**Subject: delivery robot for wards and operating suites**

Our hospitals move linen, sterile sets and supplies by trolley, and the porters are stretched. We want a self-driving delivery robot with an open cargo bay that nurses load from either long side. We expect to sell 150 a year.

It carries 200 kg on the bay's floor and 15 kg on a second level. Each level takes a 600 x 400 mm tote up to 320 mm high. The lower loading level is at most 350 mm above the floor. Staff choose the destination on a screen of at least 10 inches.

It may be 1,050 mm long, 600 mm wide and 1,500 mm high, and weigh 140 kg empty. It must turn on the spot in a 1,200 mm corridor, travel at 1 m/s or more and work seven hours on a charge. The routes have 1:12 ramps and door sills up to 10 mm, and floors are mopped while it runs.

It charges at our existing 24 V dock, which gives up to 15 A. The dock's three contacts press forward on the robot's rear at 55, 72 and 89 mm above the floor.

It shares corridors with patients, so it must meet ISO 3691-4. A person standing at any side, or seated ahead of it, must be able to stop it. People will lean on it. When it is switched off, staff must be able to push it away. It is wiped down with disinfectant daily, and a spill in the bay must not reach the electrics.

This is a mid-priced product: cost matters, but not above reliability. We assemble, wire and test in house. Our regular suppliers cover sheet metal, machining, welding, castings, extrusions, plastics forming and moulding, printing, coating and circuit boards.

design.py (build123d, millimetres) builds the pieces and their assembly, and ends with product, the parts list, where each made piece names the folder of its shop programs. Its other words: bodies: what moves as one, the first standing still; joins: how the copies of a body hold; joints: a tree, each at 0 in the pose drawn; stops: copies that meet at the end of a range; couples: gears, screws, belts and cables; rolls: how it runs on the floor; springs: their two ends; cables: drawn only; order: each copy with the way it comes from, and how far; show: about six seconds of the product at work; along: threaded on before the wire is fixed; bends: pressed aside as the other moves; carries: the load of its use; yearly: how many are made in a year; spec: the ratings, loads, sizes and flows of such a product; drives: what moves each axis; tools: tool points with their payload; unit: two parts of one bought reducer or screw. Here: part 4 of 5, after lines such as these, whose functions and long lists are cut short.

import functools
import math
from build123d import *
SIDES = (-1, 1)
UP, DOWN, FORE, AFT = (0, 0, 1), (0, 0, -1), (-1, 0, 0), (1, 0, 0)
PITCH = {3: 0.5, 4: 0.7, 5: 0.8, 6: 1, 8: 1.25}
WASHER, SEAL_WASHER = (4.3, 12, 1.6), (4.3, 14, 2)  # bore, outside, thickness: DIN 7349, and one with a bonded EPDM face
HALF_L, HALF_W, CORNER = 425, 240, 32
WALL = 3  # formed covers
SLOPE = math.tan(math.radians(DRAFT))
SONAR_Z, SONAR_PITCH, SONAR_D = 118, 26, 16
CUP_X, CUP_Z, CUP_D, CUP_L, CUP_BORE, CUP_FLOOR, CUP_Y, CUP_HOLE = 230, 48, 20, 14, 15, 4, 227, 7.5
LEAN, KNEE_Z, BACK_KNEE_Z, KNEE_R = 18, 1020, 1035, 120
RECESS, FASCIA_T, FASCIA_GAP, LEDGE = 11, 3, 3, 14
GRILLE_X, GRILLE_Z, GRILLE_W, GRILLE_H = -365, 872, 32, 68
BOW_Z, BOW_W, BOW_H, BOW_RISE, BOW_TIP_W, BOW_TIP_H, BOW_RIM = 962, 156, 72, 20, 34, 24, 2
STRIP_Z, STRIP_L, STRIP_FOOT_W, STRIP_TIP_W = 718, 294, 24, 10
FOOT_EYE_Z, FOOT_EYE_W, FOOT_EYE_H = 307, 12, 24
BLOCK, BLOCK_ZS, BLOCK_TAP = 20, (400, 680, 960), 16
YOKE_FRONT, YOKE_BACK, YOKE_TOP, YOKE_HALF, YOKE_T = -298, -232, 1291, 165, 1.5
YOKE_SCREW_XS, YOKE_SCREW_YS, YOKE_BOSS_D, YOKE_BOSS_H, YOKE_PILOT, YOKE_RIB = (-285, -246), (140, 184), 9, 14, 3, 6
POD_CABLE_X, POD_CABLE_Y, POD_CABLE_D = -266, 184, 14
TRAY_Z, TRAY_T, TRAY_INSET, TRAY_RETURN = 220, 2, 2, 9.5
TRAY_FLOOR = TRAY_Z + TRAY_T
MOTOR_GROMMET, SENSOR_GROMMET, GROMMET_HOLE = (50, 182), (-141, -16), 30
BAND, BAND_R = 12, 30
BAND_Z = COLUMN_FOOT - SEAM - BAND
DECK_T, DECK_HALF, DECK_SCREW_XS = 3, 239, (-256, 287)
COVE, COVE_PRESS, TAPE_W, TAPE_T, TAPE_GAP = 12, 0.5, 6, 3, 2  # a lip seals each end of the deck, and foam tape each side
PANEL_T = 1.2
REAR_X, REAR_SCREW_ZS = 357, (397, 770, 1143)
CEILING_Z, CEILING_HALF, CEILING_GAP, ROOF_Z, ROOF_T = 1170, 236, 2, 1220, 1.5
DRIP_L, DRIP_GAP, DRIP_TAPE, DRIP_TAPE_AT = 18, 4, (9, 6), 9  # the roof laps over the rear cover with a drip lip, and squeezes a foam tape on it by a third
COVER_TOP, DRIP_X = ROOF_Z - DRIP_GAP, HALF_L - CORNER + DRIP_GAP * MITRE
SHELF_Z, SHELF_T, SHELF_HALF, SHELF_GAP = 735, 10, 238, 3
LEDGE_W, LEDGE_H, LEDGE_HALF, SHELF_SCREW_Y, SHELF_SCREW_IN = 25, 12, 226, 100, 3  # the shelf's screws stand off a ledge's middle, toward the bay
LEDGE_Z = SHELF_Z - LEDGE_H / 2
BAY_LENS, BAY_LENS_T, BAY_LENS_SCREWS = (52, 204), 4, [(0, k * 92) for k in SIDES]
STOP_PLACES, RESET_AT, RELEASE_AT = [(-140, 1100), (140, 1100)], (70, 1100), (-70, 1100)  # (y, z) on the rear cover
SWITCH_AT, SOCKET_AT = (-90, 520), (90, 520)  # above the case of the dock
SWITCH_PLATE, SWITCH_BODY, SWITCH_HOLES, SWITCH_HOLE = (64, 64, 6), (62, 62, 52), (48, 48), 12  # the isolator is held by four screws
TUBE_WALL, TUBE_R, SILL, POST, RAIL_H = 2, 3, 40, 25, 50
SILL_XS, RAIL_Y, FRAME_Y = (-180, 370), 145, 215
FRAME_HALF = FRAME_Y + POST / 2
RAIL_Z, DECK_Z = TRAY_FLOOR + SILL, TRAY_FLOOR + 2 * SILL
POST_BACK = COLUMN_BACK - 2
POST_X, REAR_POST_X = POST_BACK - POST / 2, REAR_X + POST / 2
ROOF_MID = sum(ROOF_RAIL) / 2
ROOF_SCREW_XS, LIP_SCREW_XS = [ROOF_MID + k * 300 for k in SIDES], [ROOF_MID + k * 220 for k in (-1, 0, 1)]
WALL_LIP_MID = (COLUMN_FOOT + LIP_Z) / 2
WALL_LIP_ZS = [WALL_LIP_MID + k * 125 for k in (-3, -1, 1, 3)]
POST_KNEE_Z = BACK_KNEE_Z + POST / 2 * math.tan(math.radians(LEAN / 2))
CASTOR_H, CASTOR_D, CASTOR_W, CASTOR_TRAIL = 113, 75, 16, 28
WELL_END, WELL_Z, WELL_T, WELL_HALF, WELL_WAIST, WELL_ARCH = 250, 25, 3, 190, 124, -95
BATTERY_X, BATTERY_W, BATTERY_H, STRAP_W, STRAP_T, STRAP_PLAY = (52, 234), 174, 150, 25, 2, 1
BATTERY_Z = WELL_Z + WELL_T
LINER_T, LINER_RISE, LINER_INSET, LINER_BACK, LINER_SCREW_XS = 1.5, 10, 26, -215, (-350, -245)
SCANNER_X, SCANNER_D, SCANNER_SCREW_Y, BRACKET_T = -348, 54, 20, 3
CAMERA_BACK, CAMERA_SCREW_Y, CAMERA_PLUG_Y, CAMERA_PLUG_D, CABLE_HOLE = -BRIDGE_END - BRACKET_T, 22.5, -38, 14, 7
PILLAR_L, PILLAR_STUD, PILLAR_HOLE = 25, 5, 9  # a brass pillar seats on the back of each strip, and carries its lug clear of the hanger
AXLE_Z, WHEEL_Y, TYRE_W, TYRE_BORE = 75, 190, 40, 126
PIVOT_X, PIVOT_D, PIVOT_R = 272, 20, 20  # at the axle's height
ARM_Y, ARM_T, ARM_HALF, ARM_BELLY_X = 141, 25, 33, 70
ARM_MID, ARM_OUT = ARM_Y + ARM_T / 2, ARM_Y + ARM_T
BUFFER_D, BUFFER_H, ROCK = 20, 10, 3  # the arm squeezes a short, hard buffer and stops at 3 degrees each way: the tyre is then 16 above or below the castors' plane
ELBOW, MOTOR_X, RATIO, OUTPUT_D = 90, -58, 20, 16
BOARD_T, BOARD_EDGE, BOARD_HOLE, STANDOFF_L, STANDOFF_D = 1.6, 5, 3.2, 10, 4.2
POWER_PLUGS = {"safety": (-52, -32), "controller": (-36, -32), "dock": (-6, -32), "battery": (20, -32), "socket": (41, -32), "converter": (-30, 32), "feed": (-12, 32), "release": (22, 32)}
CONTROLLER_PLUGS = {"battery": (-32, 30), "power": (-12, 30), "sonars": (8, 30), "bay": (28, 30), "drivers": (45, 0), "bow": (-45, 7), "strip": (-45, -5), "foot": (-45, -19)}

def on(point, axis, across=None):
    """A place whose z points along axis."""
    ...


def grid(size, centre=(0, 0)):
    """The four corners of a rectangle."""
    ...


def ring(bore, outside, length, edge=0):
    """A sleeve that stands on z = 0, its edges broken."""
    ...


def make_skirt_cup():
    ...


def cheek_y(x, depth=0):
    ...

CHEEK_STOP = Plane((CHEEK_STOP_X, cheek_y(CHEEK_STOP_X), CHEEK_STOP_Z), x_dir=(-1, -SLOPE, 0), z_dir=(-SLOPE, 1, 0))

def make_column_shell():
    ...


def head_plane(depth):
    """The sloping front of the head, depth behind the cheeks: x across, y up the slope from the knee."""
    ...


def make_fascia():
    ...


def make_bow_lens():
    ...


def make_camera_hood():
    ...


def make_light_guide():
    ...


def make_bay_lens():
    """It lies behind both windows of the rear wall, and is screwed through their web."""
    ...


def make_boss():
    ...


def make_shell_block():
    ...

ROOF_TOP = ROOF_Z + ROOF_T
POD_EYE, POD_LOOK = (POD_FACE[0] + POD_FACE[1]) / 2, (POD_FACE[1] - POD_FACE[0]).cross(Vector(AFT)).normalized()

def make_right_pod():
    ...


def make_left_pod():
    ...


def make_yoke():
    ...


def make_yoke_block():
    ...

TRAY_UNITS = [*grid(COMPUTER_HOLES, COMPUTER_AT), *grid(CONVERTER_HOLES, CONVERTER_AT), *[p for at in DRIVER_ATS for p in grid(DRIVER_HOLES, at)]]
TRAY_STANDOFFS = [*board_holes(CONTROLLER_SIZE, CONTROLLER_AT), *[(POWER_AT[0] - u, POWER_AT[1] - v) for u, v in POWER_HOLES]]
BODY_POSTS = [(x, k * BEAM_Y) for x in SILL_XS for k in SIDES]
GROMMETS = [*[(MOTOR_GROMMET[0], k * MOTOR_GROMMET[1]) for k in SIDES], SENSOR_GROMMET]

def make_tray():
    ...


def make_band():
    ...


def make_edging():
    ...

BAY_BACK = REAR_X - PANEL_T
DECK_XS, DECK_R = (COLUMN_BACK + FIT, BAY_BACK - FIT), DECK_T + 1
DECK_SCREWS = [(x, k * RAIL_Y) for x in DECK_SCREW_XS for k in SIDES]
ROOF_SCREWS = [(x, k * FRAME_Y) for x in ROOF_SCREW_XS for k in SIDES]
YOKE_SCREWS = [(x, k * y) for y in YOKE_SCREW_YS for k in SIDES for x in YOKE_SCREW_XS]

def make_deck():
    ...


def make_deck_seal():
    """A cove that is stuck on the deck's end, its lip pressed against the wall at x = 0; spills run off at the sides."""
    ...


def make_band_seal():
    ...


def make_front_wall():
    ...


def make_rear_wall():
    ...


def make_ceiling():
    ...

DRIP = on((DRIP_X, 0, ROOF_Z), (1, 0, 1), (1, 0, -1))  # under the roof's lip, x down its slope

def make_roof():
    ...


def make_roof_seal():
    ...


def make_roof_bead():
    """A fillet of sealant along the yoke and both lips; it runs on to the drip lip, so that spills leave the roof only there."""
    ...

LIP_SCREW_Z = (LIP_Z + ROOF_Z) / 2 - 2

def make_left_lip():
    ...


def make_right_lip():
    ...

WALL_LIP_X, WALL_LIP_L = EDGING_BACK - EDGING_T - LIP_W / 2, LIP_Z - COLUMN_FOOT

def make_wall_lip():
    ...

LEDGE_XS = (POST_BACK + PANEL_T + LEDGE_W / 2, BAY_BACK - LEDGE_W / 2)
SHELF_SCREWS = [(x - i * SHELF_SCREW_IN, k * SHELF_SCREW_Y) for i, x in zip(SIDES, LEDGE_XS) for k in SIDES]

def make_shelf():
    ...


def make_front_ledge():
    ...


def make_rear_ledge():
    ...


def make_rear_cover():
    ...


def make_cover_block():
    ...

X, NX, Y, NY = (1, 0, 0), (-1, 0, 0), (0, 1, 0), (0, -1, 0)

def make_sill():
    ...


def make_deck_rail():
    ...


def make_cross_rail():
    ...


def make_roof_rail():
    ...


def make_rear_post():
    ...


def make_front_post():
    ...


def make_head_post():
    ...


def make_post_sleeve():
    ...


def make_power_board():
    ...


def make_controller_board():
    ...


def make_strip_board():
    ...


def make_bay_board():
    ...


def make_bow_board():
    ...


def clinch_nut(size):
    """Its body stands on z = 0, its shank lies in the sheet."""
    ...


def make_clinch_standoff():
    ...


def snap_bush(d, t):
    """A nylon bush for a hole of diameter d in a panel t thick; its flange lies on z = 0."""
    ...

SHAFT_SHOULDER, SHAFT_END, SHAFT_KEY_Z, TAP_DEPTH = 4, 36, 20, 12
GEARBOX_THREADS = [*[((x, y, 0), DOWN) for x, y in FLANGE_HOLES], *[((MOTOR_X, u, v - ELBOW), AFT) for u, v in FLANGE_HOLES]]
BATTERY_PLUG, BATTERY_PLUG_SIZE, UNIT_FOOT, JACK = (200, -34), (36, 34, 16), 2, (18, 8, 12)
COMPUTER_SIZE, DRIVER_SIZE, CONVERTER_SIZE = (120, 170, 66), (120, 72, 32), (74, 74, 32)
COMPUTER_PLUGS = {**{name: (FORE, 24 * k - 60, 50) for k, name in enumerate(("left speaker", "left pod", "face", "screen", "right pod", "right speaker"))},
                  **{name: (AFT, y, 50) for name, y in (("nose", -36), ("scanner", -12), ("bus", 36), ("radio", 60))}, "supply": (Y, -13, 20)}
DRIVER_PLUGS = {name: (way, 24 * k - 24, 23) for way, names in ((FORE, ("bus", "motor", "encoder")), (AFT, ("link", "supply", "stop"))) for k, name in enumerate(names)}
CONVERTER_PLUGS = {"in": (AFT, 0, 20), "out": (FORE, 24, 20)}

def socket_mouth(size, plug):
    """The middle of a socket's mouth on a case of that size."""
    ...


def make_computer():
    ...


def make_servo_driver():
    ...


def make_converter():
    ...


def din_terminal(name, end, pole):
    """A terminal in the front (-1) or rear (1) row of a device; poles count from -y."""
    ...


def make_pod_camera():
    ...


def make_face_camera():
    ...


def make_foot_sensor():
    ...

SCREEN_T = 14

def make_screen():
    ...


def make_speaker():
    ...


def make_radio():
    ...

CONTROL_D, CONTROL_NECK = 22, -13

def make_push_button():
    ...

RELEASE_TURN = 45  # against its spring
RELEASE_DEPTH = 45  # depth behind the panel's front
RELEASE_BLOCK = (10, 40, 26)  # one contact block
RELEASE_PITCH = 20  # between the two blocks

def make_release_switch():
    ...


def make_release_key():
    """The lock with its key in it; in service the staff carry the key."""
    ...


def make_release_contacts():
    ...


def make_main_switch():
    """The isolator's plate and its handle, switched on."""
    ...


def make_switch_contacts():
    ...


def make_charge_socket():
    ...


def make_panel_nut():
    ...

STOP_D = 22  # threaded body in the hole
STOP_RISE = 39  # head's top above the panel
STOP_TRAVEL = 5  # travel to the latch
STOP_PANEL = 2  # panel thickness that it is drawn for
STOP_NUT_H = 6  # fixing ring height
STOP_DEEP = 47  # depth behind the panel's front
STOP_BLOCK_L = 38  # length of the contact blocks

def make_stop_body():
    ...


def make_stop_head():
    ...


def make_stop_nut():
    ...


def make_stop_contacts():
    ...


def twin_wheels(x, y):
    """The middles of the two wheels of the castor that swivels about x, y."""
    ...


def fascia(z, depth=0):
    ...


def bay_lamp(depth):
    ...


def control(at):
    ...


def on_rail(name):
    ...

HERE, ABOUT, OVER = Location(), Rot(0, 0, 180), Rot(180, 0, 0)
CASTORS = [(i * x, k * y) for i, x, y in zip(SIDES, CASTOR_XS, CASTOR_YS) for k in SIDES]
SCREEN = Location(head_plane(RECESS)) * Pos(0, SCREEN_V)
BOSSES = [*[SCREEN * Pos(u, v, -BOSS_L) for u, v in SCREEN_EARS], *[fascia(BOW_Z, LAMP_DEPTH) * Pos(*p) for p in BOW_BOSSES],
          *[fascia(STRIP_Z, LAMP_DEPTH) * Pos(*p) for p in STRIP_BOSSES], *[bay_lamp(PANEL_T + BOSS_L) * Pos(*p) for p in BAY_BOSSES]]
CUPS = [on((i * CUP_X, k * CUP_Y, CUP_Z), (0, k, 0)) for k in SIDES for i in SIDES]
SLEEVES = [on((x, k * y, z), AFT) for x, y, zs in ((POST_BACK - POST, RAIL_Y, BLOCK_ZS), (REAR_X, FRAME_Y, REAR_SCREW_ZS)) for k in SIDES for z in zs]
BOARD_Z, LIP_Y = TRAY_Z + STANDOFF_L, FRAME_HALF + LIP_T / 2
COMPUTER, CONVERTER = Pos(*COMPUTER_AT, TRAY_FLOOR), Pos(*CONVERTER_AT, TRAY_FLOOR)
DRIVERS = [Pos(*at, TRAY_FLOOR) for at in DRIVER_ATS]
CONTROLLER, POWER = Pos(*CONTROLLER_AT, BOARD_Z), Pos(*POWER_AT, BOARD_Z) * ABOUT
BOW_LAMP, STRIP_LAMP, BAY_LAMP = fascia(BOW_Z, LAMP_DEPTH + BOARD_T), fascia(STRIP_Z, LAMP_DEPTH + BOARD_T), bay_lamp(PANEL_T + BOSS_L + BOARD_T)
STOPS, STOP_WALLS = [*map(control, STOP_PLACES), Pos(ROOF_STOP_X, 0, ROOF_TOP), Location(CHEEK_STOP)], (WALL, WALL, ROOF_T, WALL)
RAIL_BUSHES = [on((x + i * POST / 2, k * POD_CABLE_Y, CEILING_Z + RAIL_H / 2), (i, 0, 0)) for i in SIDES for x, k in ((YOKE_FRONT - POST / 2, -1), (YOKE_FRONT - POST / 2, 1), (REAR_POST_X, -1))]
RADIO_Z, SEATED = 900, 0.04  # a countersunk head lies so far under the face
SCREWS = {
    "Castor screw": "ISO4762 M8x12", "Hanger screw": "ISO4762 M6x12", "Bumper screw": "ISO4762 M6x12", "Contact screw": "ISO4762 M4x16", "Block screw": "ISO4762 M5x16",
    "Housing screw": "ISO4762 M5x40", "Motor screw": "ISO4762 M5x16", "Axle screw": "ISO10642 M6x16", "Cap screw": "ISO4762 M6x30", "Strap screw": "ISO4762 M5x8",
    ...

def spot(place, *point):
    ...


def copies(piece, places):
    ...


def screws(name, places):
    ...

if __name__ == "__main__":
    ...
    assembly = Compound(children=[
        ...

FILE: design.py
        *copies(make_skirt_cup(), CUPS),  # Skirt cup
        *screws("Skirt screw", [place * Pos(0, 0, CUP_FLOOR) for place in CUPS]),  # Skirt screw
        *copies(clinch_nut(6), [place * Pos(0, 0, -WELL_T) * OVER for place in CUPS]),  # Skirt nut
        HERE * make_tray(),  # Tray-1
        *copies(clinch_nut(4), [on((*p, TRAY_Z), DOWN) for p in TRAY_UNITS]),  # Unit nut
        *copies(snap_bush(GROMMET_HOLE, TRAY_T), [Pos(*p, TRAY_FLOOR) for p in GROMMETS]),  # Cable bush
        *copies(make_clinch_standoff(), [Pos(*p, TRAY_Z) for p in TRAY_STANDOFFS]),  # Board standoff
        COMPUTER * make_computer(),  # Computer-1
        CONVERTER * make_converter(),  # Converter-1
        *copies(make_servo_driver(), DRIVERS),  # Servo driver
        *screws("Unit screw", [Pos(*p, TRAY_FLOOR + UNIT_FOOT) for p in TRAY_UNITS]),  # Unit screw
        CONTROLLER * make_controller_board(),  # Controller board-1
        POWER * make_power_board(),  # Power board-1
        *screws("Board screw", [Pos(*p, BOARD_Z + BOARD_T) for p in TRAY_STANDOFFS]),  # Board screw
        *copies(make_sill(), [on((x, 0, TRAY_FLOOR + SILL / 2), Y, NX) for x in SILL_XS]),  # Sill
        *copies(make_deck_rail(), [on((0, k * RAIL_Y, RAIL_Z + SILL / 2), X, Y) for k in SIDES]),  # Deck rail
        *copies(make_front_post(), [Pos(POST_X, k * RAIL_Y) for k in SIDES]),  # Front post
        *copies(make_head_post(), [Location((POST_X, k * RAIL_Y, POST_KNEE_Z), (0, LEAN, 0)) for k in SIDES]),  # Head post
        *copies(make_rear_post(), [Pos(REAR_POST_X, k * FRAME_Y) * turn for k, turn in zip(SIDES, (ABOUT, HERE))]),  # Rear post
        *copies(make_cross_rail(), [on((x, 0, CEILING_Z + RAIL_H / 2), Y, NX) for x in (YOKE_FRONT - POST / 2, REAR_POST_X)]),  # Cross rail
        *copies(make_roof_rail(), [on((ROOF_MID, k * FRAME_Y, CEILING_Z + RAIL_H / 2), (k, 0, 0), (0, k, 0)) for k in SIDES]),  # Roof rail
        *copies(make_post_sleeve(), SLEEVES),  # Post sleeve
        *screws("Frame bolt", [Pos(*p, TRAY_FLOOR + TUBE_WALL) for p in BODY_POSTS]),  # Frame bolt
        *copies(snap_bush(POD_CABLE_D, TUBE_WALL), RAIL_BUSHES),  # Rail bush
        HERE * make_band(),  # Band-1
        Pos(0, -FRAME_HALF) * make_left_lip(),  # Left lip-1
        Pos(0, FRAME_HALF) * make_right_lip(),  # Right lip-1
        *copies(make_wall_lip(), [Pos(WALL_LIP_X, k * LIP_Y, WALL_LIP_MID) * turn for k, turn in zip(SIDES, (OVER, HERE))]),  # Wall lip
        *screws("Lip screw", [on((x, k * (FRAME_HALF - TUBE_WALL), z), (0, -k, 0)) for k in SIDES for x, z in [*[(x, LIP_SCREW_Z) for x in LIP_SCREW_XS], *[(REAR_POST_X, z) for z in WALL_LIP_ZS]]]),  # Lip screw
        *copies(make_edging(), [Pos(0, k * LIP_Y) for k in SIDES]),  # Edging
        HERE * make_roof(),  # Roof-1
        DRIP * Pos(DRIP_TAPE_AT, 0) * make_roof_seal(),  # Roof seal-1
        HERE * make_roof_bead(),  # Roof bead-1
        *copies(ring(*SEAL_WASHER), [Pos(*p, ROOF_TOP) for p in ROOF_SCREWS]),  # Roof washer
        *screws("Roof screw", [Pos(*p, ROOF_TOP + SEAL_WASHER[2]) for p in ROOF_SCREWS]),  # Roof screw
        *copies(snap_bush(POD_CABLE_D, ROOF_T), [Pos(POD_CABLE_X, k * POD_CABLE_Y, ROOF_TOP) for k in SIDES]),  # Roof bush
        HERE * make_yoke(),  # Yoke-1
        *copies(make_yoke_block(), [Pos(YOKE_FRONT + YOKE_T, k * YOKE_SCREW_YS[0], ROOF_TOP + BLOCK / 2) for k in SIDES]),  # Yoke block
        HERE * make_left_pod(),  # Left pod-1
        HERE * make_right_pod(),  # Right pod-1
        *copies(make_pod_camera(), [on((POD_EYE.X, k * POD_EYE.Y, POD_EYE.Z), (0, k * POD_LOOK.Y, POD_LOOK.Z)) for k in SIDES]),  # Pod camera
        *screws("Yoke screw", [on((*p, ROOF_Z), DOWN) for p in YOKE_SCREWS]),  # Yoke screw
        HERE * make_column_shell(),  # Column shell-1
        *copies(make_shell_block(), [on((POST_BACK - POST, k * RAIL_Y, z), FORE, NY) for k in SIDES for z in BLOCK_ZS]),  # Shell block
        *copies(make_speaker(), [on((GRILLE_X, k * cheek_y(GRILLE_X, WALL), GRILLE_Z), (-SLOPE, k, 0), (1, k * SLOPE, 0)) for k in SIDES]),  # Speaker
        HERE * make_fascia(),  # Fascia-1
        fascia(BOW_Z) * make_camera_hood(),  # Camera hood-1
        fascia(BOW_Z) * make_face_camera(),  # Face camera-1
        *copies(make_bow_lens(), [fascia(BOW_Z) * turn for turn in (HERE, ABOUT)]),  # Bow lens

        fascia(STRIP_Z, FASCIA_T) * make_light_guide(),  # Light guide-1
        fascia(FOOT_EYE_Z, FASCIA_T) * make_foot_sensor(),  # Foot sensor-1
        *copies(make_boss(), BOSSES),  # Boss
        SCREEN * make_screen(),  # Touch screen-1
        BOW_LAMP * make_bow_board(),  # Bow board-1
        STRIP_LAMP * make_strip_board(),  # Strip board-1
        BAY_LAMP * make_bay_board(),  # Bay board-1
        *screws("Boss screw", [place * Pos(0, 0, -BOARD_T) * OVER for place in BOSSES]),  # Boss screw
        HERE * make_front_wall(),  # Front wall-1
        *screws("Column screw", [on((POST_BACK + PANEL_T, k * RAIL_Y, z), AFT) for k in SIDES for z in BLOCK_ZS]),  # Column screw
        HERE * make_rear_wall(),  # Rear wall-1
        bay_lamp(PANEL_T + BAY_LENS_T) * make_bay_lens(),  # Bay lens-1
        *screws("Lens screw", [bay_lamp(0) * Pos(*p) for p in BAY_LENS_SCREWS]),  # Lens screw
        HERE * make_rear_cover(),  # Rear cover-1
        *copies(make_cover_block(), [on((REAR_X + POST, k * FRAME_Y, z), AFT, (0, k, 0)) for k in SIDES for z in REAR_SCREW_ZS]),  # Cover block
        *screws("Cover screw", [on((BAY_BACK, k * FRAME_Y, z), FORE) for k in SIDES for z in REAR_SCREW_ZS]),  # Cover screw
        on((HALF_L - WALL, 0, RADIO_Z), FORE, NY) * make_radio(),  # Radio-1
        *copies(make_stop_body(), STOPS),  # Stop button
        *copies(make_stop_head(), STOPS),  # Stop head
        *copies(make_stop_nut(), [place * Pos(0, 0, STOP_PANEL - t) for place, t in zip(STOPS, STOP_WALLS)]),  # Stop nut
        *copies(make_stop_contacts(), STOPS),  # Stop contacts
        control(RESET_AT) * make_push_button(),  # Reset button-1
        control(RESET_AT) * make_panel_nut(),  # Reset nut-1
        control(RELEASE_AT) * make_release_switch(),  # Release switch-1
        control(RELEASE_AT) * make_release_key(),  # Release key-1
        control(RELEASE_AT) * make_release_contacts(),  # Release contacts-1
        control(RELEASE_AT) * make_panel_nut(),  # Release nut-1
        control(SWITCH_AT) * make_main_switch(),  # Main switch-1
        control(SWITCH_AT) * make_switch_contacts(),  # Switch contacts-1
        *screws("Switch screw", [control(SWITCH_AT) * Pos(*p, SWITCH_PLATE[2]) for p in grid(SWITCH_HOLES)]),  # Switch screw
        control(SOCKET_AT) * make_charge_socket(),  # Charge socket-1
        control(SOCKET_AT) * make_panel_nut(),  # Socket nut-1
        HERE * make_ceiling(),  # Ceiling-1
        *copies(ring(*WASHER), [on((*p, z), DOWN) for places, z in ((ROOF_SCREWS, CEILING_Z - PANEL_T), (SHELF_SCREWS, SHELF_Z - LEDGE_H)) for p in places]),  # Panel washer
        *screws("Ceiling screw", [on((*p, CEILING_Z - PANEL_T - WASHER[2]), DOWN) for p in ROOF_SCREWS]),  # Ceiling screw
        HERE * make_deck(),  # Deck-1
        *copies(make_deck_seal(), [Pos(POST_BACK + PANEL_T, 0, DECK_Z + DECK_T), Pos(BAY_BACK, 0, DECK_Z + DECK_T) * ABOUT]),  # Deck seal
        *copies(make_band_seal(), [Pos(sum(DECK_XS) / 2, k * (DECK_HALF - TAPE_W / 2), BAND_Z + BAND) for k in SIDES]),  # Band seal
        *screws("Deck screw", [Pos(*p, DECK_Z + DECK_T - SEATED) for p in DECK_SCREWS]),  # Deck screw
        Pos(LEDGE_XS[0], 0, LEDGE_Z) * make_front_ledge(),  # Front ledge-1
        Pos(LEDGE_XS[1], 0, LEDGE_Z) * make_rear_ledge(),  # Rear ledge-1
        *screws("Ledge screw", [on((x - i * LEDGE_W / 2, k * y, LEDGE_Z), (-i, 0, 0)) for i, x, y in zip(SIDES, LEDGE_XS, (RAIL_Y, FRAME_Y)) for k in SIDES]),  # Ledge screw
        Pos(0, 0, SHELF_Z) * make_shelf(),  # Shelf-1
        *screws("Shelf screw", [on((*p, SHELF_Z - LEDGE_H - WASHER[2]), DOWN) for p in SHELF_SCREWS]),  # Shelf screw
    ])


# ======== Product
def some(name, first, last=None):
    """Copies by number: some("Pin", 4) are the first four, some("Pin", 3, 4) the third and fourth."""
    return [f"{name}-{n}" for n in (range(first, last + 1) if last else range(1, first + 1))]


def share(name, n, each=1):
    """The copies that belong to the n-th module, of which each has so many."""
    return some(name, each * (n - 1) + 1, each * n)


def made(material, finish, *names):
    return {name: {"folder": name.lower().replace(" ", "_"), "material": material, "finish": finish} for name in names}


def bought(title, material, finish, grams, threads=()):
    return {"bought": title, "material": material, "finish": finish, "grams": grams, **({"threads": list(threads)} if threads else {})}


def thread(d, at, way, length, male=False, pitch=None):
    return {"male": male, "d": d, "pitch": pitch or PITCH[d], "from": list(at), "to": [a + length * w for a, w in zip(at, way)]}


def put(names, way, travel):
    return {"put": [names] if isinstance(names, str) else names, "from": list(way), "travel": travel}


def first(*names):
    return {"put": list(names)}


def group(name, *steps):
    return {"group": name, "steps": list(steps)}


def moved(names, *path):
    return {"put": [names] if isinstance(names, str) else names, "path": [list(move) for move in path]}


SILVER, BLUE, WHITE, GREY, BLACK = "#b9bcc0 paint", "#1f6fb2 paint", "#f4f5f3 paint", "#8f9194 paint", "#1c1d1f paint"
MOTOR = "brushless servo motor 60 mm flange, 24 V 250 W, 3000 rpm, 0.8 N m (2.4 peak), with 1.3 N m spring brake 24 V 7 W and 2500-line encoder"
GEARBOX = "right-angle planetary gearbox 60 mm flange, two stages, 20:1, 40 N m, keyed 16 mm shaft, clamp input, lip seals"
CASTOR = "twin-wheel swivel castor, heavy duty, top plate 95 x 70, two wheels 75 x 16, crowned polyurethane 95 Shore A, ball bearings, 120 kg"
STOP = "emergency stop button 22 mm, 40 mm head, twist release, 3 NC, IP66 with panel gasket"
RESET = "push button 22 mm, blue, 1 NO, 24 V"
RELEASE = "key switch 22 mm, spring return, key free at rest only, 1 NO and 1 NC, 24 V 3 A, IP66"
SWITCH = "DC isolator switch 48 V 63 A, 64 x 64 plate, four-hole fixing"
SOCKET = "charging socket 22 mm, 48 V 20 A, 2 poles and pilot, with plug switch and sprung cap"
NECK = [thread(CONTROL_D, (0, 0, -0.5), DOWN, -CONTROL_NECK - 0.5, True, 1.5)]
NUT = [thread(CONTROL_D, (0, 0, -WALL), DOWN, 6, False, 1.5)]

PIECES = {
    **made("mild steel S235", "#3a3d42 paint", "Well", "Castor bridge", "Rear bridge", "Castor seat", "Load beam", "Body post", "Sensor post", "Pivot lug", "Spring plate", "Spring cap", "Drop hanger",
           "Bumper hanger", "Contact hanger", "Battery strap"),
    **made("mild steel S235", WHITE, "Sill", "Deck rail", "Front post", "Head post", "Rear post", "Cross rail", "Roof rail", "Post sleeve"),
    **made("steel C45", "blackened steel", "Pivot shaft", "Torsion bar", "Axle", "Axle cap", "Inner spacer", "Outer spacer"),
    **made("mild steel S235", "zinc steel", "Swing arm"),
    **made("spring steel", "spring steel", "Traction spring"),
    **made("aluminium 6061-T6", "aluminium", "Bearing housing", "Wheel hub"),
    **made("aluminium 6061-T6", SILVER, "Skirt cup"),
    **made("aluminium 5052-H32", "aluminium", "Sensor bracket"),
    **made("aluminium 5052-H32", WHITE, "Deck"),
    **made("mild steel S235", SILVER, "Bumper rail"),
    **made("aluminium 6061-T4", BLUE, "Band", "Edging"),
    **made("aluminium 6061-T6", WHITE, "Left lip", "Right lip", "Wall lip"),
    **made("steel DC01", WHITE, "Front wall", "Rear wall", "Ceiling", "Roof"),
    **made("steel DC01", GREY, "Tray"),
    **made("steel DC01", BLACK, "Slot liner"),
    **made("acetal (POM)", "black plastic", "Contact block", "Spring seat"),
    **made("copper", "nickel", "Contact strip"),
    **made("ABS", SILVER, "Nose cover", "Tail cover", "Left skirt", "Right skirt", "Column shell"),
    **made("ABS", WHITE, "Rear cover"),
    **made("ABS", BLUE, "Fascia"),
    **made("ABS", "black plastic", "Boss", "Shell block", "Cover block", "Yoke block", "Skirt block", "Neck block", "Skirt lap"),
    **made("steel DC01", SILVER, "Yoke"),
    **made("PA12", SILVER, "Left pod", "Right pod"),
    **made("resin", BLUE, "Camera hood"),
    **made("resin", "#a8f0ff plastic", "Bow lens"),
    **made("acrylic", "#a8f0ff plastic", "Light guide"),
    **made("acrylic", "#b4efb4 plastic", "Bay lens"),
    **made("acrylic", "#2a86c8 plastic", "Chevron lens"),
    **made("acrylic", "clear", "Shelf", "Front ledge", "Rear ledge"),
    **made("FR4", "green", "Power board", "Controller board", "Strip board", "Bow board", "Bay board"),
    **{name: {"bought": size, "finish": "zinc steel"} for name, size in SCREWS.items()},
    **{name: {"bought": SCREWS[name], "finish": WHITE} for name in ("Deck screw", "Roof screw")},
    "Panel washer": bought("thick washer DIN 7349 M4, 12 x 1.6, zinc steel", "zinc steel", "zinc steel", 1.2),
    "Roof washer": bought("sealing washer 4.3 x 14 x 2, stainless with bonded EPDM", "stainless steel", WHITE, 1.3),
    **{name: {"bought": f"CLINCH M{size}"} for name, size in (("Unit nut", 4), ("Strap nut", 5), ("Skirt nut", 6))},
    "Rivet nut": bought("blind rivet nut M4, small countersunk head, sheet 0.5-3, steel", "zinc steel", "zinc steel", 1.1, [thread(4, (0, 0, -3.5), DOWN, 4.5)]),
    "Battery pad": bought("self-adhesive foam pad 25 x 25 x 5, closed-cell EPDM", "foam", "black foam", 0.5),
    "Deck seal": bought("self-adhesive cove lip seal 12 x 12, silicone, cut to length", "silicone", "white rubber", 27),
    "Band seal": bought("self-adhesive sealing tape 6 x 3, closed-cell EPDM foam, cut to length", "foam", "grey foam", 2),
    "Roof seal": bought("self-adhesive sealing tape 9 x 6, closed-cell EPDM foam, cut to length", "foam", "grey foam", 4),
    "Roof bead": bought("neutral-cure sanitary silicone sealant, from a cartridge", "silicone", "white rubber", 26),
    "Duct bush": bought("nylon snap bush for a 20 mm hole, bore 16, 10 mm panel", "PA6", "black plastic", 2),
    "Board standoff": {"bought": "STANDOFF M3x10"},
    "Inner race": {"bought": "BEARING 6005"},
    "Outer race": {"bought": "BEARING 6005"},
    "Pivot bush": bought("flanged composite bush 20 x 23 x 11.5, flange 30", "mild steel strip with sintered bronze and PTFE lining", "tin-plated steel", 12),
    "Pivot shim": bought("shim ring 20 x 28 x 2, steel, DIN 988", "steel", "bright steel", 4.7),
    "Pin circlip": bought("shaft circlip DIN 471 20 x 1.2, groove 19 x 1.3", "spring steel", "blackened spring steel", 1.3),
    "Bearing circlip": bought("bore circlip DIN 472 47 x 1.75, groove 49.5 x 1.85", "spring steel", "blackened spring steel", 6.5),
    "Hub key": bought("parallel key DIN6885 A 6 x 6 x 20, steel C45", "steel C45", "bright steel", 5.3),
    "Shaft key": bought("parallel key DIN6885 A 5 x 5 x 28, steel C45", "steel C45", "bright steel", 5.3),
    "Buffer": bought("stop buffer 20 x 10, polyurethane elastomer 95 Shore A, M6 stud", "TPU", "black rubber", 10, [thread(6, (0, 0, 0), DOWN, 10, True)]),
    "Tyre": bought("band tyre 150 x 40, bore 126, non-marking polyurethane with siped wet-grip tread on a steel band, 220 kg", "polyurethane", "#c9cbcc plastic", 460),
    "Liner standoff": bought("hexagon standoff M4 x 10, male-female, 7 across flats, steel", "zinc steel", "zinc steel", 3.4, [thread(4, (0, 0, 0), DOWN, 8, True), thread(4, (0, 0, LINER_RISE), DOWN, 8)]),
    "Contact pillar": bought("hexagon standoff M4 x 25, male-female, 7 across flats, brass", "brass", "nickel", 8.5, [thread(4, (0, 0, 0), DOWN, PILLAR_STUD, True), thread(4, (0, 0, PILLAR_L), DOWN, 8)]),
    "Contact lug": bought("insulated ring lug DIN 46237 4-2.5, tinned copper", "copper", "tin-plated steel", 1),
    "Cable bush": bought("nylon snap bush for a 30 mm hole, bore 26, 2 mm panel", "PA6", "black plastic", 2),
    "Rail bush": bought("nylon snap bush for a 14 mm hole, bore 10, 2 mm panel", "PA6", "black plastic", 0.6),
    "Roof bush": bought("nylon snap bush for a 14 mm hole, bore 10, 1.5 mm panel", "PA6", "black plastic", 0.6),
    "Lead sleeve": bought("nylon shoulder bush 6.9 x 4.6 x 16", "PA6", "black plastic", 0.5),
    "Castor plate": bought(CASTOR, "zinc steel", "zinc steel", 260),
    "Castor fork": bought(CASTOR, "zinc steel", "zinc steel", 310),
    "Castor wheel": bought(CASTOR, "polyurethane", "grey plastic", 95),
    "Gearbox case": bought(GEARBOX, "aluminium", "aluminium", 1150, [thread(5, at, way, TAP_DEPTH) for at, way in GEARBOX_THREADS]),
    "Gearbox output": bought(GEARBOX, "steel", "bright steel", 560),
    "Gearbox input": bought(GEARBOX, "steel", "bright steel", 190),
    "Motor stator": bought(MOTOR, "aluminium", BLACK, 950),
    "Motor rotor": bought(MOTOR, "steel", "bright steel", 380),
    "Motor brake": bought(MOTOR, "steel", BLACK, 420),
    "Motor encoder": bought(MOTOR, "PA6-GF30", "black plastic", 90),
    "Battery": bought("lithium iron phosphate battery pack 24 V 30 Ah, 768 Wh, 60 A (90 A for 3 s), steel case with two handles, protection board, thermistor and CAN with its 120 ohm terminator", "steel", "#2b4f8c paint", 8500),
    "DIN rail": bought("top-hat rail 35 x 7.5, 176 long", "zinc steel", "zinc steel", 59),
    "Main fuse": bought("automatic fuse (DC miniature circuit breaker) for DIN rail, one module, C 40 A, 80 V DC", "PA6", "white plastic", 120),
    **{f"{name} fuse": bought(f"fuse holder for DIN rail with {amps} A fuse, 80 V DC", "PA6", "white plastic", 90) for name, amps in (("Aux", 10), ("Charge", 20))},
    "Drive contactor": bought("DC contactor for DIN rail, 2 NO with inlet bridge, 63 A, 24 V coil with diode", "PA6", "grey plastic", 240),
    "Minus block": bought("distribution block for DIN rail, one pole, 6 x 16 mm2, 100 A", "PA6", "blue plastic", 85),
    "Precharge terminal": bought("two-level component terminal for DIN rail, each level with a 47 ohm pulse resistor and a diode", "PA6", "grey plastic", 18),
    "Safety relay": bought("configurable safety relay 24 V 3 W for DIN rail, 45 wide, with manual and automatic reset channels, safety edge input and speed monitor", "PA6", "yellow plastic", 240),
    "Computer": bought("fanless industrial computer 12 V 25 W, Ethernet, USB 3, HDMI, CAN with its 120 ohm terminator, audio", "aluminium", "#3a3d42 paint", 1300),
    "Converter": bought("DC-DC converter 24 V to 12 V 10 A, potted", "aluminium", "aluminium", 300),
    "Servo driver": bought("low-voltage servo driver 24 V, 15 A rated, 45 A peak, isolated CAN, brake output with 24 V release input, two-channel safe torque off", "aluminium", BLACK, 380),
    "Laser scanner": bought("safety laser scanner 270 degrees, 10 m, 24 V 4 W, Ethernet, switchable protective fields", "PC", "black plastic", 250, [thread(3, (0, k * SCANNER_SCREW_Y, 0), UP, 8) for k in SIDES]),
    "Nose camera": bought("depth camera 92 x 30, USB 3, 5 V 2.5 W", "aluminium", "black plastic", 95, [thread(3, (k * CAMERA_SCREW_Y, 0, 0), UP, 7) for k in SIDES]),
    "Pod camera": bought("wide-angle barrel camera 22 mm, USB, 5 V 1 W", "aluminium", "black plastic", 25),
    "Face camera": bought("barrel camera 18 mm, USB, 5 V 1 W", "aluminium", "black plastic", 10),
    "Foot sensor": bought("time-of-flight range sensor, 5 V 0.3 W, serial", "ABS", "black plastic", 8),
    "Sonar": bought("ultrasonic range sensor with two 16 mm transducers, 5 V 0.1 W, RS-485", "ABS", "black plastic", 18),
    "Safety edge": bought("safety edge 22 x 14 with 8k2 end resistor, self-adhesive, made to length", "rubber EPDM", "black rubber", 190),
    "Touch screen": bought("open-frame touch screen 11 inch, 12 V 8 W, HDMI and USB", "glass", "#4d5266 plastic", 850),
    "Speaker": bought("box loudspeaker 78 x 35 with adhesive gasket, 8 ohm 3 W", "ABS", "black plastic", 40),
    "Radio": bought("Wi-Fi client with built-in antennas, 12 V 3 W, Ethernet, adhesive pad", "ABS", "white plastic", 110),
    "Stop button": bought(STOP, "PA6", "yellow plastic", 14, NECK),
    "Stop head": bought(STOP, "PA6", "red plastic", 14),
    "Stop nut": bought(STOP, "PA6", "grey plastic", 4, [thread(STOP_D, (0, 0, -STOP_PANEL), DOWN, STOP_NUT_H, False, 1.5)]),
    "Stop contacts": bought(STOP, "PA6", "grey plastic", 38),
    "Reset button": bought(RESET, "PA6", "blue plastic", 18, NECK),
    "Reset nut": bought(RESET, "PA6", "grey plastic", 4, NUT),
    "Release switch": bought(RELEASE, "PA6", "black plastic", 12, NECK),
    "Release key": bought(RELEASE, "brass", "nickel", 24),
    "Release contacts": bought(RELEASE, "PA6", "grey plastic", 28),
    "Release nut": bought(RELEASE, "PA6", "grey plastic", 4, NUT),
    "Main switch": bought(SWITCH, "PA6", "black plastic", 45),
    "Switch contacts": bought(SWITCH, "PA6", "grey plastic", 190, [thread(4, (*p, -WALL), DOWN, 12) for p in grid(SWITCH_HOLES)]),
    "Charge socket": bought(SOCKET, "PA6", "black plastic", 25, NECK),
    "Socket nut": bought(SOCKET, "PA6", "black plastic", 3, NUT),
}

MODULES, BRIDGES = [(1, -1, "left"), (2, 1, "right")], ["Castor bridge-1", "Rear bridge-1"]
CASTOR_NAMES = [f"{end} {side} castor" for end in ("front", "rear") for side in ("left", "right")]
CASTOR_WHEELS = {name: [[f"{name} wheel {i}", piece] for i, piece in enumerate(share("Castor wheel", n, 2), 1)] for n, name in enumerate(CASTOR_NAMES, 1)}
WHEEL_RATED, WHEEL_PEAK, WHEEL_SPEED = 14, 40, 3000 / RATIO * 6  # 0.8 N m x 20 x 0.9; the gearbox's limit; 1.18 m/s

BODIES, JOINTS = {"frame": [*BRIDGES, *some("Load beam", 2), "Well-1"]}, []
for n, k, side in MODULES:
    BODIES[f"{side} arm"] = [*[f"{name}-{n}" for name in ("Swing arm", "Bearing housing", "Outer spacer", "Bearing circlip", "Gearbox case", "Motor stator", "Motor brake", "Motor encoder", "Castor seat", "Spring seat")],
                             *share("Pivot bush", n, 2), *share("Outer race", n, 2), *share("Housing screw", n, 4), *share("Motor screw", n, 4),
                             *share("Seat screw", n, 2), f"Set screw-{n + 2}", f"Castor plate-{n + 2}", *share("Castor screw", n + 2, 4)]
    BODIES[f"{side} wheel"] = [*[f"{name}-{n}" for name in ("Axle", "Wheel hub", "Tyre", "Hub key", "Shaft key", "Axle cap", "Axle screw", "Gearbox output")], *share("Inner race", n, 2), *share("Inner spacer", n, 2)]
    BODIES[f"{side} rotor"] = [f"Motor rotor-{n}", f"Gearbox input-{n}"]
    JOINTS += [{"name": f"{side} suspension", "type": "hinge", "on": "frame", "moves": f"{side} arm", "at": [PIVOT_X, k * ARM_MID, AXLE_Z], "axis": Y, "range": [-ROCK, ROCK], "holds_by": "load"},
               {"name": f"{side} wheel", "type": "hinge", "on": f"{side} arm", "moves": f"{side} wheel", "at": [0, k * WHEEL_Y, AXLE_Z], "axis": NY},
               {"name": f"{side} rotor", "type": "hinge", "on": f"{side} arm", "moves": f"{side} rotor", "at": [MOTOR_X, k * (ARM_Y - ELBOW), AXLE_Z], "axis": X}]
for n, (name, (x, y), carrier) in enumerate(zip(CASTOR_NAMES, CASTORS, ("frame", "frame", "left arm", "right arm")), 1):
    BODIES[f"{name} fork"] = [f"Castor fork-{n}"]
    JOINTS.append({"name": f"{name} swivel", "type": "hinge", "on": carrier, "moves": f"{name} fork", "at": [x, y, CASTOR_H], "axis": UP})
    for (wheel, piece), at in zip(CASTOR_WHEELS[name], twin_wheels(x, y)):
        BODIES[wheel] = [piece]
        JOINTS.append({"name": wheel, "type": "hinge", "on": f"{name} fork", "moves": wheel, "at": list(at), "axis": NY})
for n, (side, place, way) in enumerate(zip(("left", "right", "roof", "front"), STOPS, (FORE, FORE, DOWN, tuple(-CHEEK_STOP.z_dir))), 1):
    BODIES[f"{side} stop head"] = [f"Stop head-{n}"]
    JOINTS.append({"name": f"{side} stop", "type": "slide", "on": "frame", "moves": f"{side} stop head", "at": list(spot(place, 0, 0, STOP_RISE)), "axis": way, "range": [0, STOP_TRAVEL]})
BODIES["release key"] = ["Release key-1"]
JOINTS.append({"name": "brake release", "type": "hinge", "on": "frame", "moves": "release key", "at": [HALF_L, *RELEASE_AT], "axis": FORE, "range": [0, RELEASE_TURN]})


def joined(kind, one, others):
    return [[one, other, kind] for other in ([others] if isinstance(others, str) else others)]


END_COVERS = ("Nose cover-1", "Tail cover-1")
SWITCHGEAR = ["Main fuse-1", "Aux fuse-1", "Charge fuse-1", "Drive contactor-1", "Safety relay-1", "Minus block-1", "Precharge terminal-1"]


def side_fittings(n):
    return [*share("Sonar", n, 4), *share("Chevron lens", n, 2), *share("Skirt cup", n, 2), *share("Neck block", n, 2)]


def end_fittings(n):
    return [*share("Sonar", 4 + n, 2), *share("Skirt block", n, 2), *share("Skirt lap", n, 2)]


JOINS = [
    # MIG welds of the chassis
    *joined("weld", "Well-1", BRIDGES),
    *[j for n in (1, 2) for j in joined("weld", f"Load beam-{n}", [*BRIDGES, f"Body post-{n}", f"Body post-{n + 2}", f"Spring plate-{n}", f"Drop hanger-{n}"])],
    *joined("weld", "Castor bridge-1", some("Sensor post", 2)), *joined("weld", "Rear bridge-1", some("Pivot lug", 2)),
    # MIG welds of the upper frame
    *[j for n in (1, 2) for j in joined("weld", f"Deck rail-{n}", [*some("Sill", 2), f"Front post-{n}"])],
    *[j for n in (1, 2) for j in joined("weld", f"Head post-{n}", [f"Front post-{n}", "Cross rail-1"])],
    *[j for n in (1, 2) for j in joined("weld", f"Rear post-{n}", ["Sill-2", "Cross rail-2"])],
    *[j for n in (1, 2) for j in joined("weld", f"Roof rail-{n}", some("Cross rail", 2))],
    *[j for n, post in enumerate([*some("Front post", 2), *some("Rear post", 2)], 1) for j in joined("weld", post, share("Post sleeve", n, 3))],
    *[j for n in (1, 2) for j in joined("press", f"Swing arm-{n}", [*share("Pivot bush", n, 2), f"Spring seat-{n}"])],
    *[j for n in (1, 2) for j in joined("press", f"Axle-{n}", share("Inner race", n, 2))],
    *[[f"Wheel hub-{n}", f"Tyre-{n}", "glue"] for n in (1, 2)],  # retaining compound
    *[[f"Gearbox input-{n}", f"Motor rotor-{n}", "clamp"] for n in (1, 2)],
    *joined("press", "Tray-1", [*some("Board standoff", 10), *some("Unit nut", 16)]), *joined("press", "Well-1", ["Strap nut-1", *some("Skirt nut", 4)]),
    *[j for n in (1, 2) for host, counts in (("Load beam", (0, 2)), ("Deck rail", (4, 6)), ("Roof rail", (8, 10, 12, 14)), ("Front post", (16,)), ("Rear post", (18,)))
      for j in joined("crimp", f"{host}-{n}", [f"Rivet nut-{before + n}" for before in counts])],
    *joined("snap", "Pivot shaft-1", some("Pin circlip", 2)), *[[f"Bearing housing-{n}", f"Bearing circlip-{n}", "snap"] for n in (1, 2)],
    # Snaps
    *[[plate, f"Duct bush-{n}", "snap"] for n, plate in enumerate(BRIDGES, 1)],
    *joined("snap", "Tray-1", some("Cable bush", 3)), *joined("snap", "Roof-1", some("Roof bush", 2)),
    *[[f"Cross rail-{rail}", f"Rail bush-{n}", "snap"] for n, rail in enumerate((1, 1, 2) * 2, 1)],
    *joined("snap", "DIN rail-1", SWITCHGEAR),
    # Solvent cement on ABS and acrylic; acrylic foam tape or methacrylate on the rest
    *joined("glue", "Bumper rail-1", ["Safety edge-1", "Lead sleeve-1"]),
    *joined("glue", "Battery-1", some("Battery pad", 2)),
    *[j for n, k, side in MODULES for j in joined("glue", f"{side.title()} skirt-1", side_fittings(n))],
    *[j for n, end in enumerate(END_COVERS, 1) for j in joined("glue", end, end_fittings(n))],
    *joined("glue", "Band-1", ["Tray-1", *some("Band seal", 2)]), *joined("glue", "Deck-1", some("Deck seal", 2)),
    *joined("glue", "Edging-1", ["Left lip-1", "Wall lip-1"]), *joined("glue", "Edging-2", ["Right lip-1", "Wall lip-2"]),
    *joined("glue", "Yoke-1", some("Yoke block", 2)),
    *joined("glue", "Roof-1", ["Roof seal-1", "Roof bead-1"]),
    *joined("glue", "Left pod-1", "Pod camera-1"), *joined("glue", "Right pod-1", "Pod camera-2"),
    *joined("glue", "Column shell-1", ["Fascia-1", *some("Shell block", 6), *some("Speaker", 2)]),
    *joined("glue", "Fascia-1", ["Camera hood-1", *some("Bow lens", 2), "Light guide-1", "Foot sensor-1", *some("Boss", 8)]),
    *joined("glue", "Camera hood-1", "Face camera-1"),
    *joined("glue", "Rear wall-1", some("Boss", 9, 10)),
    *joined("glue", "Rear cover-1", ["Radio-1", *some("Cover block", 6)]),
]


def castor(n):
    return [put([f"Castor plate-{n}", f"Castor fork-{n}", *share("Castor wheel", n, 2)], DOWN, 100), put(share("Castor screw", n, 4), DOWN, 15)]


def drive_module(n, k, side):
    """A drive module is built on the bench and slid in under its beam, onto the shaft; its spring is loaded while the wheel hangs."""
    out, inward, one = (0, k, 0), (0, -k, 0), lambda name: f"{name}-{n}"
    race = lambda i: [f"Outer race-{2 * n - 2 + i}", f"Inner race-{2 * n - 2 + i}"]
    return [
        group(f"{side} bearing", first(one("Bearing housing")), put(race(1), out, 45), put([f"Inner spacer-{2 * n - 1}", one("Outer spacer")], out, 35), put(race(2), out, 25),
              put(one("Bearing circlip"), out, 15), put(one("Axle"), inward, 75)),
        group(f"{side} wheel", first(one("Wheel hub")), put(one("Tyre"), inward, 50)),
        group(f"{side} gearmotor", first(one("Gearbox case"), one("Gearbox output"), one("Gearbox input")),
              put([one(f"Motor {part}") for part in ("stator", "rotor", "brake", "encoder")], FORE, 40), put(share("Motor screw", n, 4), FORE, 140), put(one("Shaft key"), AFT, 10)),
        group(f"{side} arm", first(one("Swing arm")), put(f"Pivot bush-{2 * n - 1}", NY, 15), put(f"Pivot bush-{2 * n}", Y, 15), put(f"@{side} gearmotor", inward, 40),
              put(f"@{side} bearing", out, 35), put(share("Housing screw", n, 4), out, 45), put(f"Inner spacer-{2 * n}", out, 35), put(one("Hub key"), AFT, 10),
              put(f"@{side} wheel", out, 65), put(one("Axle cap"), out, 10), put(one("Axle screw"), out, 20),
              put(one("Spring seat"), UP, 15), put(one("Castor seat"), DOWN, 20), put(share("Seat screw", n, 2), UP, 35), *castor(n + 2)),
        group(f"{side} cap", first(one("Spring cap")), put(f"Buffer-{2 * n - 1}", DOWN, 15)),
        put(f"Buffer-{2 * n}", UP, 15), put(f"Pivot shim-{2 * n - 1}", out, 45), put(f"@{side} arm", out, 230), put(f"Pivot shim-{2 * n}", out, 12), put(one("Pin circlip"), out, 10),
        put(one("Traction spring"), UP, 55), put(f"@{side} cap", UP, 40), put(share("Cap screw", n, 2), UP, 35)]


HEAD_BACK = tuple(-head_plane(0).z_dir)
ORDER = [
    group("front bridge", first("Castor bridge-1"), put(some("Sensor post", 2), UP, 20)), group("rear bridge", first("Rear bridge-1"), put(some("Pivot lug", 2), DOWN, 20)),
    first("Well-1"), put("@front bridge", FORE, 20), put("@rear bridge", AFT, 20),
    *[group(f"{side} beam", first(f"Load beam-{n}"), put(f"Spring plate-{n}", UP, 20), put(f"Drop hanger-{n}", (0, k, 0), 20)) for n, k, side in MODULES],
    put("@left beam", UP, 100), put("@right beam", UP, 100), put(some("Body post", 4), UP, 20),
    put("Strap nut-1", DOWN, 10), put(some("Skirt nut", 2), Y, 10), put(some("Skirt nut", 3, 4), NY, 10), put([*some("Rivet nut", 4), *some("Duct bush", 2)], UP, 20),
    *castor(1), *castor(2), put("Pivot shaft-1", NY, 310), put(some("Set screw", 2), AFT, 15),
    *[step for module in MODULES for step in drive_module(*module)],
    put("Torsion bar-1", NY, 340), put(some("Set screw", 3, 4), DOWN, 15),
    put("Battery-1", UP, 200), put(some("Battery pad", 2), UP, 10), put("Battery strap-1", UP, 160), put(some("Strap screw", 2), UP, 15),
    put("DIN rail-1", UP, 60), put(some("Rail screw", 2), UP, 15), put(SWITCHGEAR, UP, 60),
    group("contacts", first("Contact block-1"), put(some("Contact strip", 3), AFT, 10), put(some("Contact screw", 6), FORE, 20), put("Contact hanger-1", FORE, 15), put(some("Block screw", 2), FORE, 20),
          put(some("Contact pillar", 3), FORE, 25), put(some("Contact lug", 3), FORE, 10), put(some("Lug screw", 3), FORE, 10)),
    put("@contacts", AFT, 80),
    group("bumper", first("Bumper rail-1"), put("Safety edge-1", FORE, 130), put("Bumper hanger-1", AFT, 20), put([*some("Bumper screw", 2), "Lead sleeve-1"], AFT, 20)),
    put("@bumper", FORE, 120), put(some("Hanger screw", 4), DOWN, 15),
    put(some("Liner standoff", 4), UP, 15), put("Slot liner-1", UP, 60), put(some("Liner screw", 4), UP, 10),
    group("tray", first("Tray-1"), put([*some("Board standoff", 10), *some("Unit nut", 16)], DOWN, 15), put(some("Cable bush", 3), UP, 15), put(["Computer-1", "Converter-1", *some("Servo driver", 2)], UP, 50),
          put(some("Unit screw", 16), UP, 12), put(["Controller board-1", "Power board-1"], UP, 40), put(some("Board screw", 10), UP, 10)),
    group("frame", first(*some("Sill", 2)), put(some("Deck rail", 2), UP, 20), put([*some("Front post", 2), *some("Rear post", 2)], UP, 20), put(some("Head post", 2), UP, 20),
          put(some("Cross rail", 2), UP, 20), put(some("Roof rail", 2), UP, 60), put(some("Post sleeve", 12), AFT, 30),
          put(some("Rivet nut", 5, 12), UP, 12), put(some("Rivet nut", 13, 16), DOWN, 12), put(some("Rivet nut", 17, 18), AFT, 12), put(some("Rivet nut", 19, 20), FORE, 12)),
    put("@tray", UP, 40), put("@frame", UP, 80), put(some("Frame bolt", 4), UP, 65), moved("Band-1", (0, 0, 10), (-850, 0, 0)),
    group("sensors", first("Sensor bracket-1"), put("Nose camera-1", FORE, 15), put(some("Camera screw", 2), AFT, 12), put("Laser scanner-1", UP, 40), put(some("Scanner screw", 2), DOWN, 12)),
    put("@sensors", FORE, 120), put(some("Bracket screw", 2), FORE, 15),
    put("Left lip-1", NY, 20), put("Wall lip-1", NY, 20), put("Right lip-1", Y, 20), put("Wall lip-2", Y, 20),
    *[step for n, k, side in MODULES for step in (moved(share("Lip screw", n, 7)[:3], (0, -k * 35, 0), (0, 0, 60)), moved(share("Lip screw", n, 7)[3:], (0, -k * 35, 0), (80, 0, 0)))],
    put("Edging-1", NY, 20), put("Edging-2", Y, 20),
    group("roof", first("Roof-1"), put(["Stop button-3", "Stop head-3"], UP, 20), put("Stop nut-3", DOWN, 25), put(["Stop contacts-3", "Roof seal-1"], DOWN, 15)),
    put(some("Rail bush", 3), FORE, 12), put(some("Rail bush", 4, 6), AFT, 12), put("@roof", UP, 40), put([*some("Roof washer", 4), *some("Roof bush", 2)], UP, 12), put(some("Roof screw", 4), UP, 15),
    group("left pod", first("Left pod-1"), put("Pod camera-1", (0, -POD_LOOK.Y, POD_LOOK.Z), 30)), group("right pod", first("Right pod-1"), put("Pod camera-2", tuple(POD_LOOK), 30)),
    group("yoke", first("Yoke-1"), put(some("Yoke block", 2), DOWN, 25)),
    put("@left pod", UP, 60), put("@right pod", UP, 60), put("@yoke", UP, 80), moved(some("Yoke screw", 8), (0, 0, -70), (80, 0, 0), (0, -500, 0)),
    {"put": ["Roof bead-1"], "in_place": "poured"},
    group("fascia", first("Fascia-1"), put(["Camera hood-1", "Light guide-1"], FORE, 20), put(some("Bow lens", 2), FORE, 25), put("Face camera-1", FORE, 25), put(["Foot sensor-1", *some("Boss", 5, 8)], AFT, 15),
          put(some("Boss", 4), HEAD_BACK, 15), put(["Bow board-1", "Strip board-1"], AFT, 15), put(some("Boss screw", 5, 8), AFT, 12)),
    group("column", first("Column shell-1"), put(some("Shell block", 6), AFT, 100), put("Speaker-1", Y, 20), put("Speaker-2", NY, 20), put("@fascia", FORE, 140),
          put("Touch screen-1", HEAD_BACK, 60), put(some("Boss screw", 4), HEAD_BACK, 12),
          put(["Stop button-4", "Stop head-4"], CHEEK_STOP.z_dir, 20), put("Stop nut-4", -CHEEK_STOP.z_dir, 25), put("Stop contacts-4", -CHEEK_STOP.z_dir, 15)),
    # Each wall of the bay is held by its ledge's screws, whether the cover behind it is on or off.
    moved("Front wall-1", (120, 0, 0), (0, -500, 0)), moved("Front ledge-1", (20, 0, 0), (0, -500, 0)), put(some("Ledge screw", 2), AFT, 40),
    put("@column", FORE, 150), put(some("Column screw", 6), AFT, 45),
    group("rear wall", first("Rear wall-1"), put(["Bay lens-1", *some("Boss", 9, 10)], AFT, 15), put(some("Lens screw", 2), FORE, 10), put("Bay board-1", AFT, 15), put(some("Boss screw", 9, 10), AFT, 12)),

    group("rear cover", first("Rear cover-1"), put([*some("Cover block", 6), "Radio-1"], FORE, 50),
          *[put([f"Stop button-{n}", f"Stop head-{n}"], AFT, 20) for n in (1, 2)], put(["Release switch-1", "Release key-1"], AFT, 20), put(["Reset button-1", "Main switch-1", "Charge socket-1"], AFT, 20),
          put([*some("Stop nut", 2), "Reset nut-1", "Release nut-1", "Socket nut-1"], FORE, 25), put([*some("Stop contacts", 2), "Release contacts-1", "Switch contacts-1"], FORE, 15), put(some("Switch screw", 4), AFT, 20)),
    moved("@rear wall", (-60, 0, 0), (0, -500, 0)), moved("Rear ledge-1", (-20, 0, 0), (0, -500, 0)), put(some("Ledge screw", 3, 4), FORE, 40),
    moved("Ceiling-1", (0, 0, -45), (0, -500, 0)), put(some("Panel washer", 4), DOWN, 10), put(some("Ceiling screw", 4), DOWN, 15),
    # The rear cover's top is tucked up under the roof's drip lip, and its foot swung home.
    {**moved("@rear cover", (25, 0, -25), (60, 0, 0)), "turn": {"at": [HALF_L - CORNER, 0, COVER_TOP], "axis": NY, "angle": 1.5}}, put(some("Cover screw", 6), FORE, 45),
    put("Shelf-1", NY, 500), put(some("Panel washer", 5, 8), DOWN, 10), put(some("Shelf screw", 4), DOWN, 25),
    # The covers of the base and the deck go on last: with the deck off, every terminal, fuse and board and the battery are reached from above.
    *[step for n, (end, out, inward) in enumerate(zip(END_COVERS, (FORE, AFT), (AFT, FORE)), 1)
      for step in (group(f"end cover {n}", first(end), put(end_fittings(n), inward, 70)), put(f"@end cover {n}", out, 100), put(share("End cover screw", n, 2), DOWN, 25))],
    *[step for n, k, side in MODULES for step in (group(f"{side} skirt", first(f"{side.title()} skirt-1"), put(side_fittings(n), (0, -k, 0), 50)),
                                                  put(f"@{side} skirt", (0, k, 0), 60), put(share("Skirt screw", n, 2), (0, k, 0), 25))],
    put(some("Neck screw", 4), UP, 120), put(some("Band seal", 2), UP, 10),
    group("deck", first("Deck-1"), put(some("Deck seal", 2), UP, 15)), moved("@deck", (0, 0, 45), (0, -500, 0)), put(some("Deck screw", 4), UP, 15),
]


# ======== Cables
# Each lead ends in a keyed plug or a terminal and is tied to the frame every 150 mm. Plugs and ties aren't drawn,
# and a cable of several cores ends at one of its terminals
# No lead but the battery's own two plugs lies over the battery or its strap.
# Supply rails
#   24 V main    battery (30 Ah, 60 A, 90 A for 3 s) > 40 A automatic fuse > main switch > contactor inlet and aux fuse, in 6 mm2
#   24 V drives  one pole of the contactor > each servo driver, in 4 mm2, 13 A at rated power and 35 A for a second. Half a second before it closes
#                the contactor, the safety relay charges each driver's capacitors through 47 ohm and a diode
#   0 V          battery > minus block > each driver (4 mm2), the power board's feed and its charging return (2.5 mm2). Nothing switches or fuses it,
#                and the drivers' CAN ports are isolated, so no signal lead can carry a drive's return
#   24 V aux     10 A aux fuse > power board, 2 x 2.5 mm2 > 12 V converter (7.5 A fuse), safety relay and scanner (2 A fuse)
#   12 V, 10 A   converter > computer (25 W), which passes it on to the screen (8 W) and the radio (3 W)
#   5 V, 2 A     power board > controller board > three lamp boards, twelve sonars, foot sensor
#   charging     dock strips > relay K1, or socket > relay K2; each > 20 A fuse > 2 x 2.5 mm2 > 20 A charge fuse > the battery's side of the main switch,
#                so no charger feeds a robot that is switched off. The controller closes K1 once the middle strip reports the dock.
#                K2 is closed by the charger's own voltage on the pilot pin: the socket is dead without it, and charges a flat or switched-off robot
# Loads and signals
#   motors and brakes: each from its servo driver, six cores; encoders: back to that driver, eight cores
#   CAN: battery, controller board, left driver, right driver, computer, in one line, with 120 ohm in the battery and in the computer at its ends
#   each driver's stop lead, from the safety relay: its own 24 V, safe torque off, the stop request, and the wheel's speed back
#   emergency stop: four buttons (two channels in series) and the safety edge latch the safety relay's first channel, which drops the contactor
#         and safe torque off, so that the spring brakes close even while the motors generate; only the reset button re-arms it
#   protective stop: the scanner's field, which the relay switches with the speed, works the second channel. The drivers brake with the motors, then
#         torque goes off and the brakes hold; the contactor stays in, and the channel resets itself two seconds after the field is clear
#   drive inhibit: torque stays off while the socket's plug switch or the release key's NC contact is open
#   brake release: battery's side of the main switch > 2 A fuse on the power board > the key's NO contact > a third contact of every stop button >
#         the stop leads > each driver's release input, 0.6 A in all. The brakes are open only while the key is held against its spring and no stop is pressed.
#         It works with the robot switched off; the hand charger feeds it if the pack is flat
#   scanner and radio: Ethernet; four cameras: USB; screen: HDMI, USB and 12 V; speakers: audio; all to the computer
#   sonars: one RS-485 line round the skirt; foot sensor: serial; lamps: switched on the low side; all to the controller board
BEND = 3.3  # a cable's bends, in diameters


def cable(d, colour, *corners, start=(), end=()):
    """A cable along straight runs. A corner may leave out, as None, what stays as in the corner before.

    start and end name the moving bodies that carry its first and last points.
    """
    points = [Vector(corners[0])]
    for corner in corners[1:]:
        points.append(Vector(*[old if new is None else new for old, new in zip(points[-1], corner)]))
    ways = [(b - a).normalized() for a, b in zip(points, points[1:])]
    stations = [(points[0], ways[0])]
    for point, a, b in zip(points[1:], ways, ways[1:]):
        lead = BEND * d * math.tan(math.radians(a.get_angle(b)) / 2)
        stations += [(point - a * lead, a), (point + b * lead, b)]
    stations.append((points[-1], ways[-1]))
    bodies = [*start, *["frame"] * (len(stations) - len(start) - len(end)), *end]
    return {"d": d, "finish": f"{colour} rubber", "through": [[body, [round(v, 2) for v in p], [round(v, 4) for v in way]] for body, (p, way) in zip(bodies, stations)]}


def run(x=None, y=None, z=None):
    return (x, y, z)


def pad(place, at, d):
    """Where a cable of that diameter lies on a board's plug."""
    return spot(place, *at, BOARD_T + d / 2)


def terminal(name, end, pole=0):
    return spot(on_rail(name), *din_terminal(name, end, pole))


def above(end, z):
    """The last run of a cable that comes down on its end from that height."""
    return (end.X, end.Y, z), end


def computer(name):
    return spot(COMPUTER, *socket_mouth(COMPUTER_SIZE, COMPUTER_PLUGS[name]))


def driver(n, name):
    return spot(DRIVERS[n - 1], *socket_mouth(DRIVER_SIZE, DRIVER_PLUGS[name]))


def converter(name):
    return spot(CONVERTER, *socket_mouth(CONVERTER_SIZE, CONVERTER_PLUGS[name]))


def power(name, d):
    return pad(POWER, POWER_PLUGS[name], d)


def controller(name, d=4):
    return pad(CONTROLLER, CONTROLLER_PLUGS[name], d)


def into(end, way, length):
    """The last run of a cable, which comes to its end along way."""
    return Vector(end) - Vector(way) * length, end


PACK = Vector(BATTERY_PLUG[0] + BATTERY_PLUG_SIZE[0] / 2, BATTERY_PLUG[1], BATTERY_Z + BATTERY_H + BATTERY_PLUG_SIZE[2] / 2)
PACK_BUS = Vector(*BATTERY_PLUG, BATTERY_Z + BATTERY_H + BATTERY_PLUG_SIZE[2])
LOW_LANE, PLUG_LANE, HIGH_LANE, MID_LANE, TOP_LANE = 200, 245, 274, 283, 290  # under the tray, under the deck rails, and three levels over the sills
WALL_LANE, REAR_LANE, COLUMN_LANE, LAMP_LANE, SONAR_LANE = 364, 392, -380, -392, HALF_W - 11
SWITCH_FEET = [(REAR_LANE, SWITCH_AT[0] + 15 * k, SWITCH_AT[1] - SWITCH_BODY[1] / 2) for k in (-1, 0, 1)]
STOP_ENDS = [[spot(place, 0, k * STOP_BLOCK_L / 2, 8 - STOP_DEEP) for k in SIDES] for place in STOPS]
RELEASE_NO, RELEASE_NC = ([spot(control(RELEASE_AT), i * RELEASE_PITCH / 2, k * RELEASE_BLOCK[1] / 2, 8 - RELEASE_DEPTH) for k in SIDES] for i in SIDES)
POLE, JACK_POLE, ROOF_LANE = Vector(2.5, 0, 0), Vector(0, 4, 0), CEILING_Z + RAIL_H / 2  # from the middle of a terminal pair, and of a driver's socket, to one pole
SCANNER_BACK, CONTROL_BACK, SONAR_END, SONAR_TOP = SCANNER_X + 30, HALF_L + CONTROL_NECK, 24, SONAR_Z + 10.5
SCREEN_PLUG, HEAD_UP = spot(SCREEN, -12, -60, -SCREEN_T - 6), head_plane(0).y_dir
(SENSOR_X, SENSOR_Y), LINK_MOUTH = SENSOR_GROMMET, (9, 0, -15)  # a link goes into a terminal from the device's end

CABLES = [
    # Battery, fuses, switch, contactor
    cable(6, "red", PACK - (0, 10, 0), *into(terminal("main", -1), DOWN, 28)),
    cable(6, "black", PACK + (0, 10, 0), *into(terminal("minus", -1), DOWN, 28)),
    *[cable(6, "red", foot, run(z=MID_LANE), *above(end, MID_LANE)) for foot, end in zip(SWITCH_FEET, (terminal("contactor", -1, 2), terminal("aux", -1), terminal("main", 1)))],
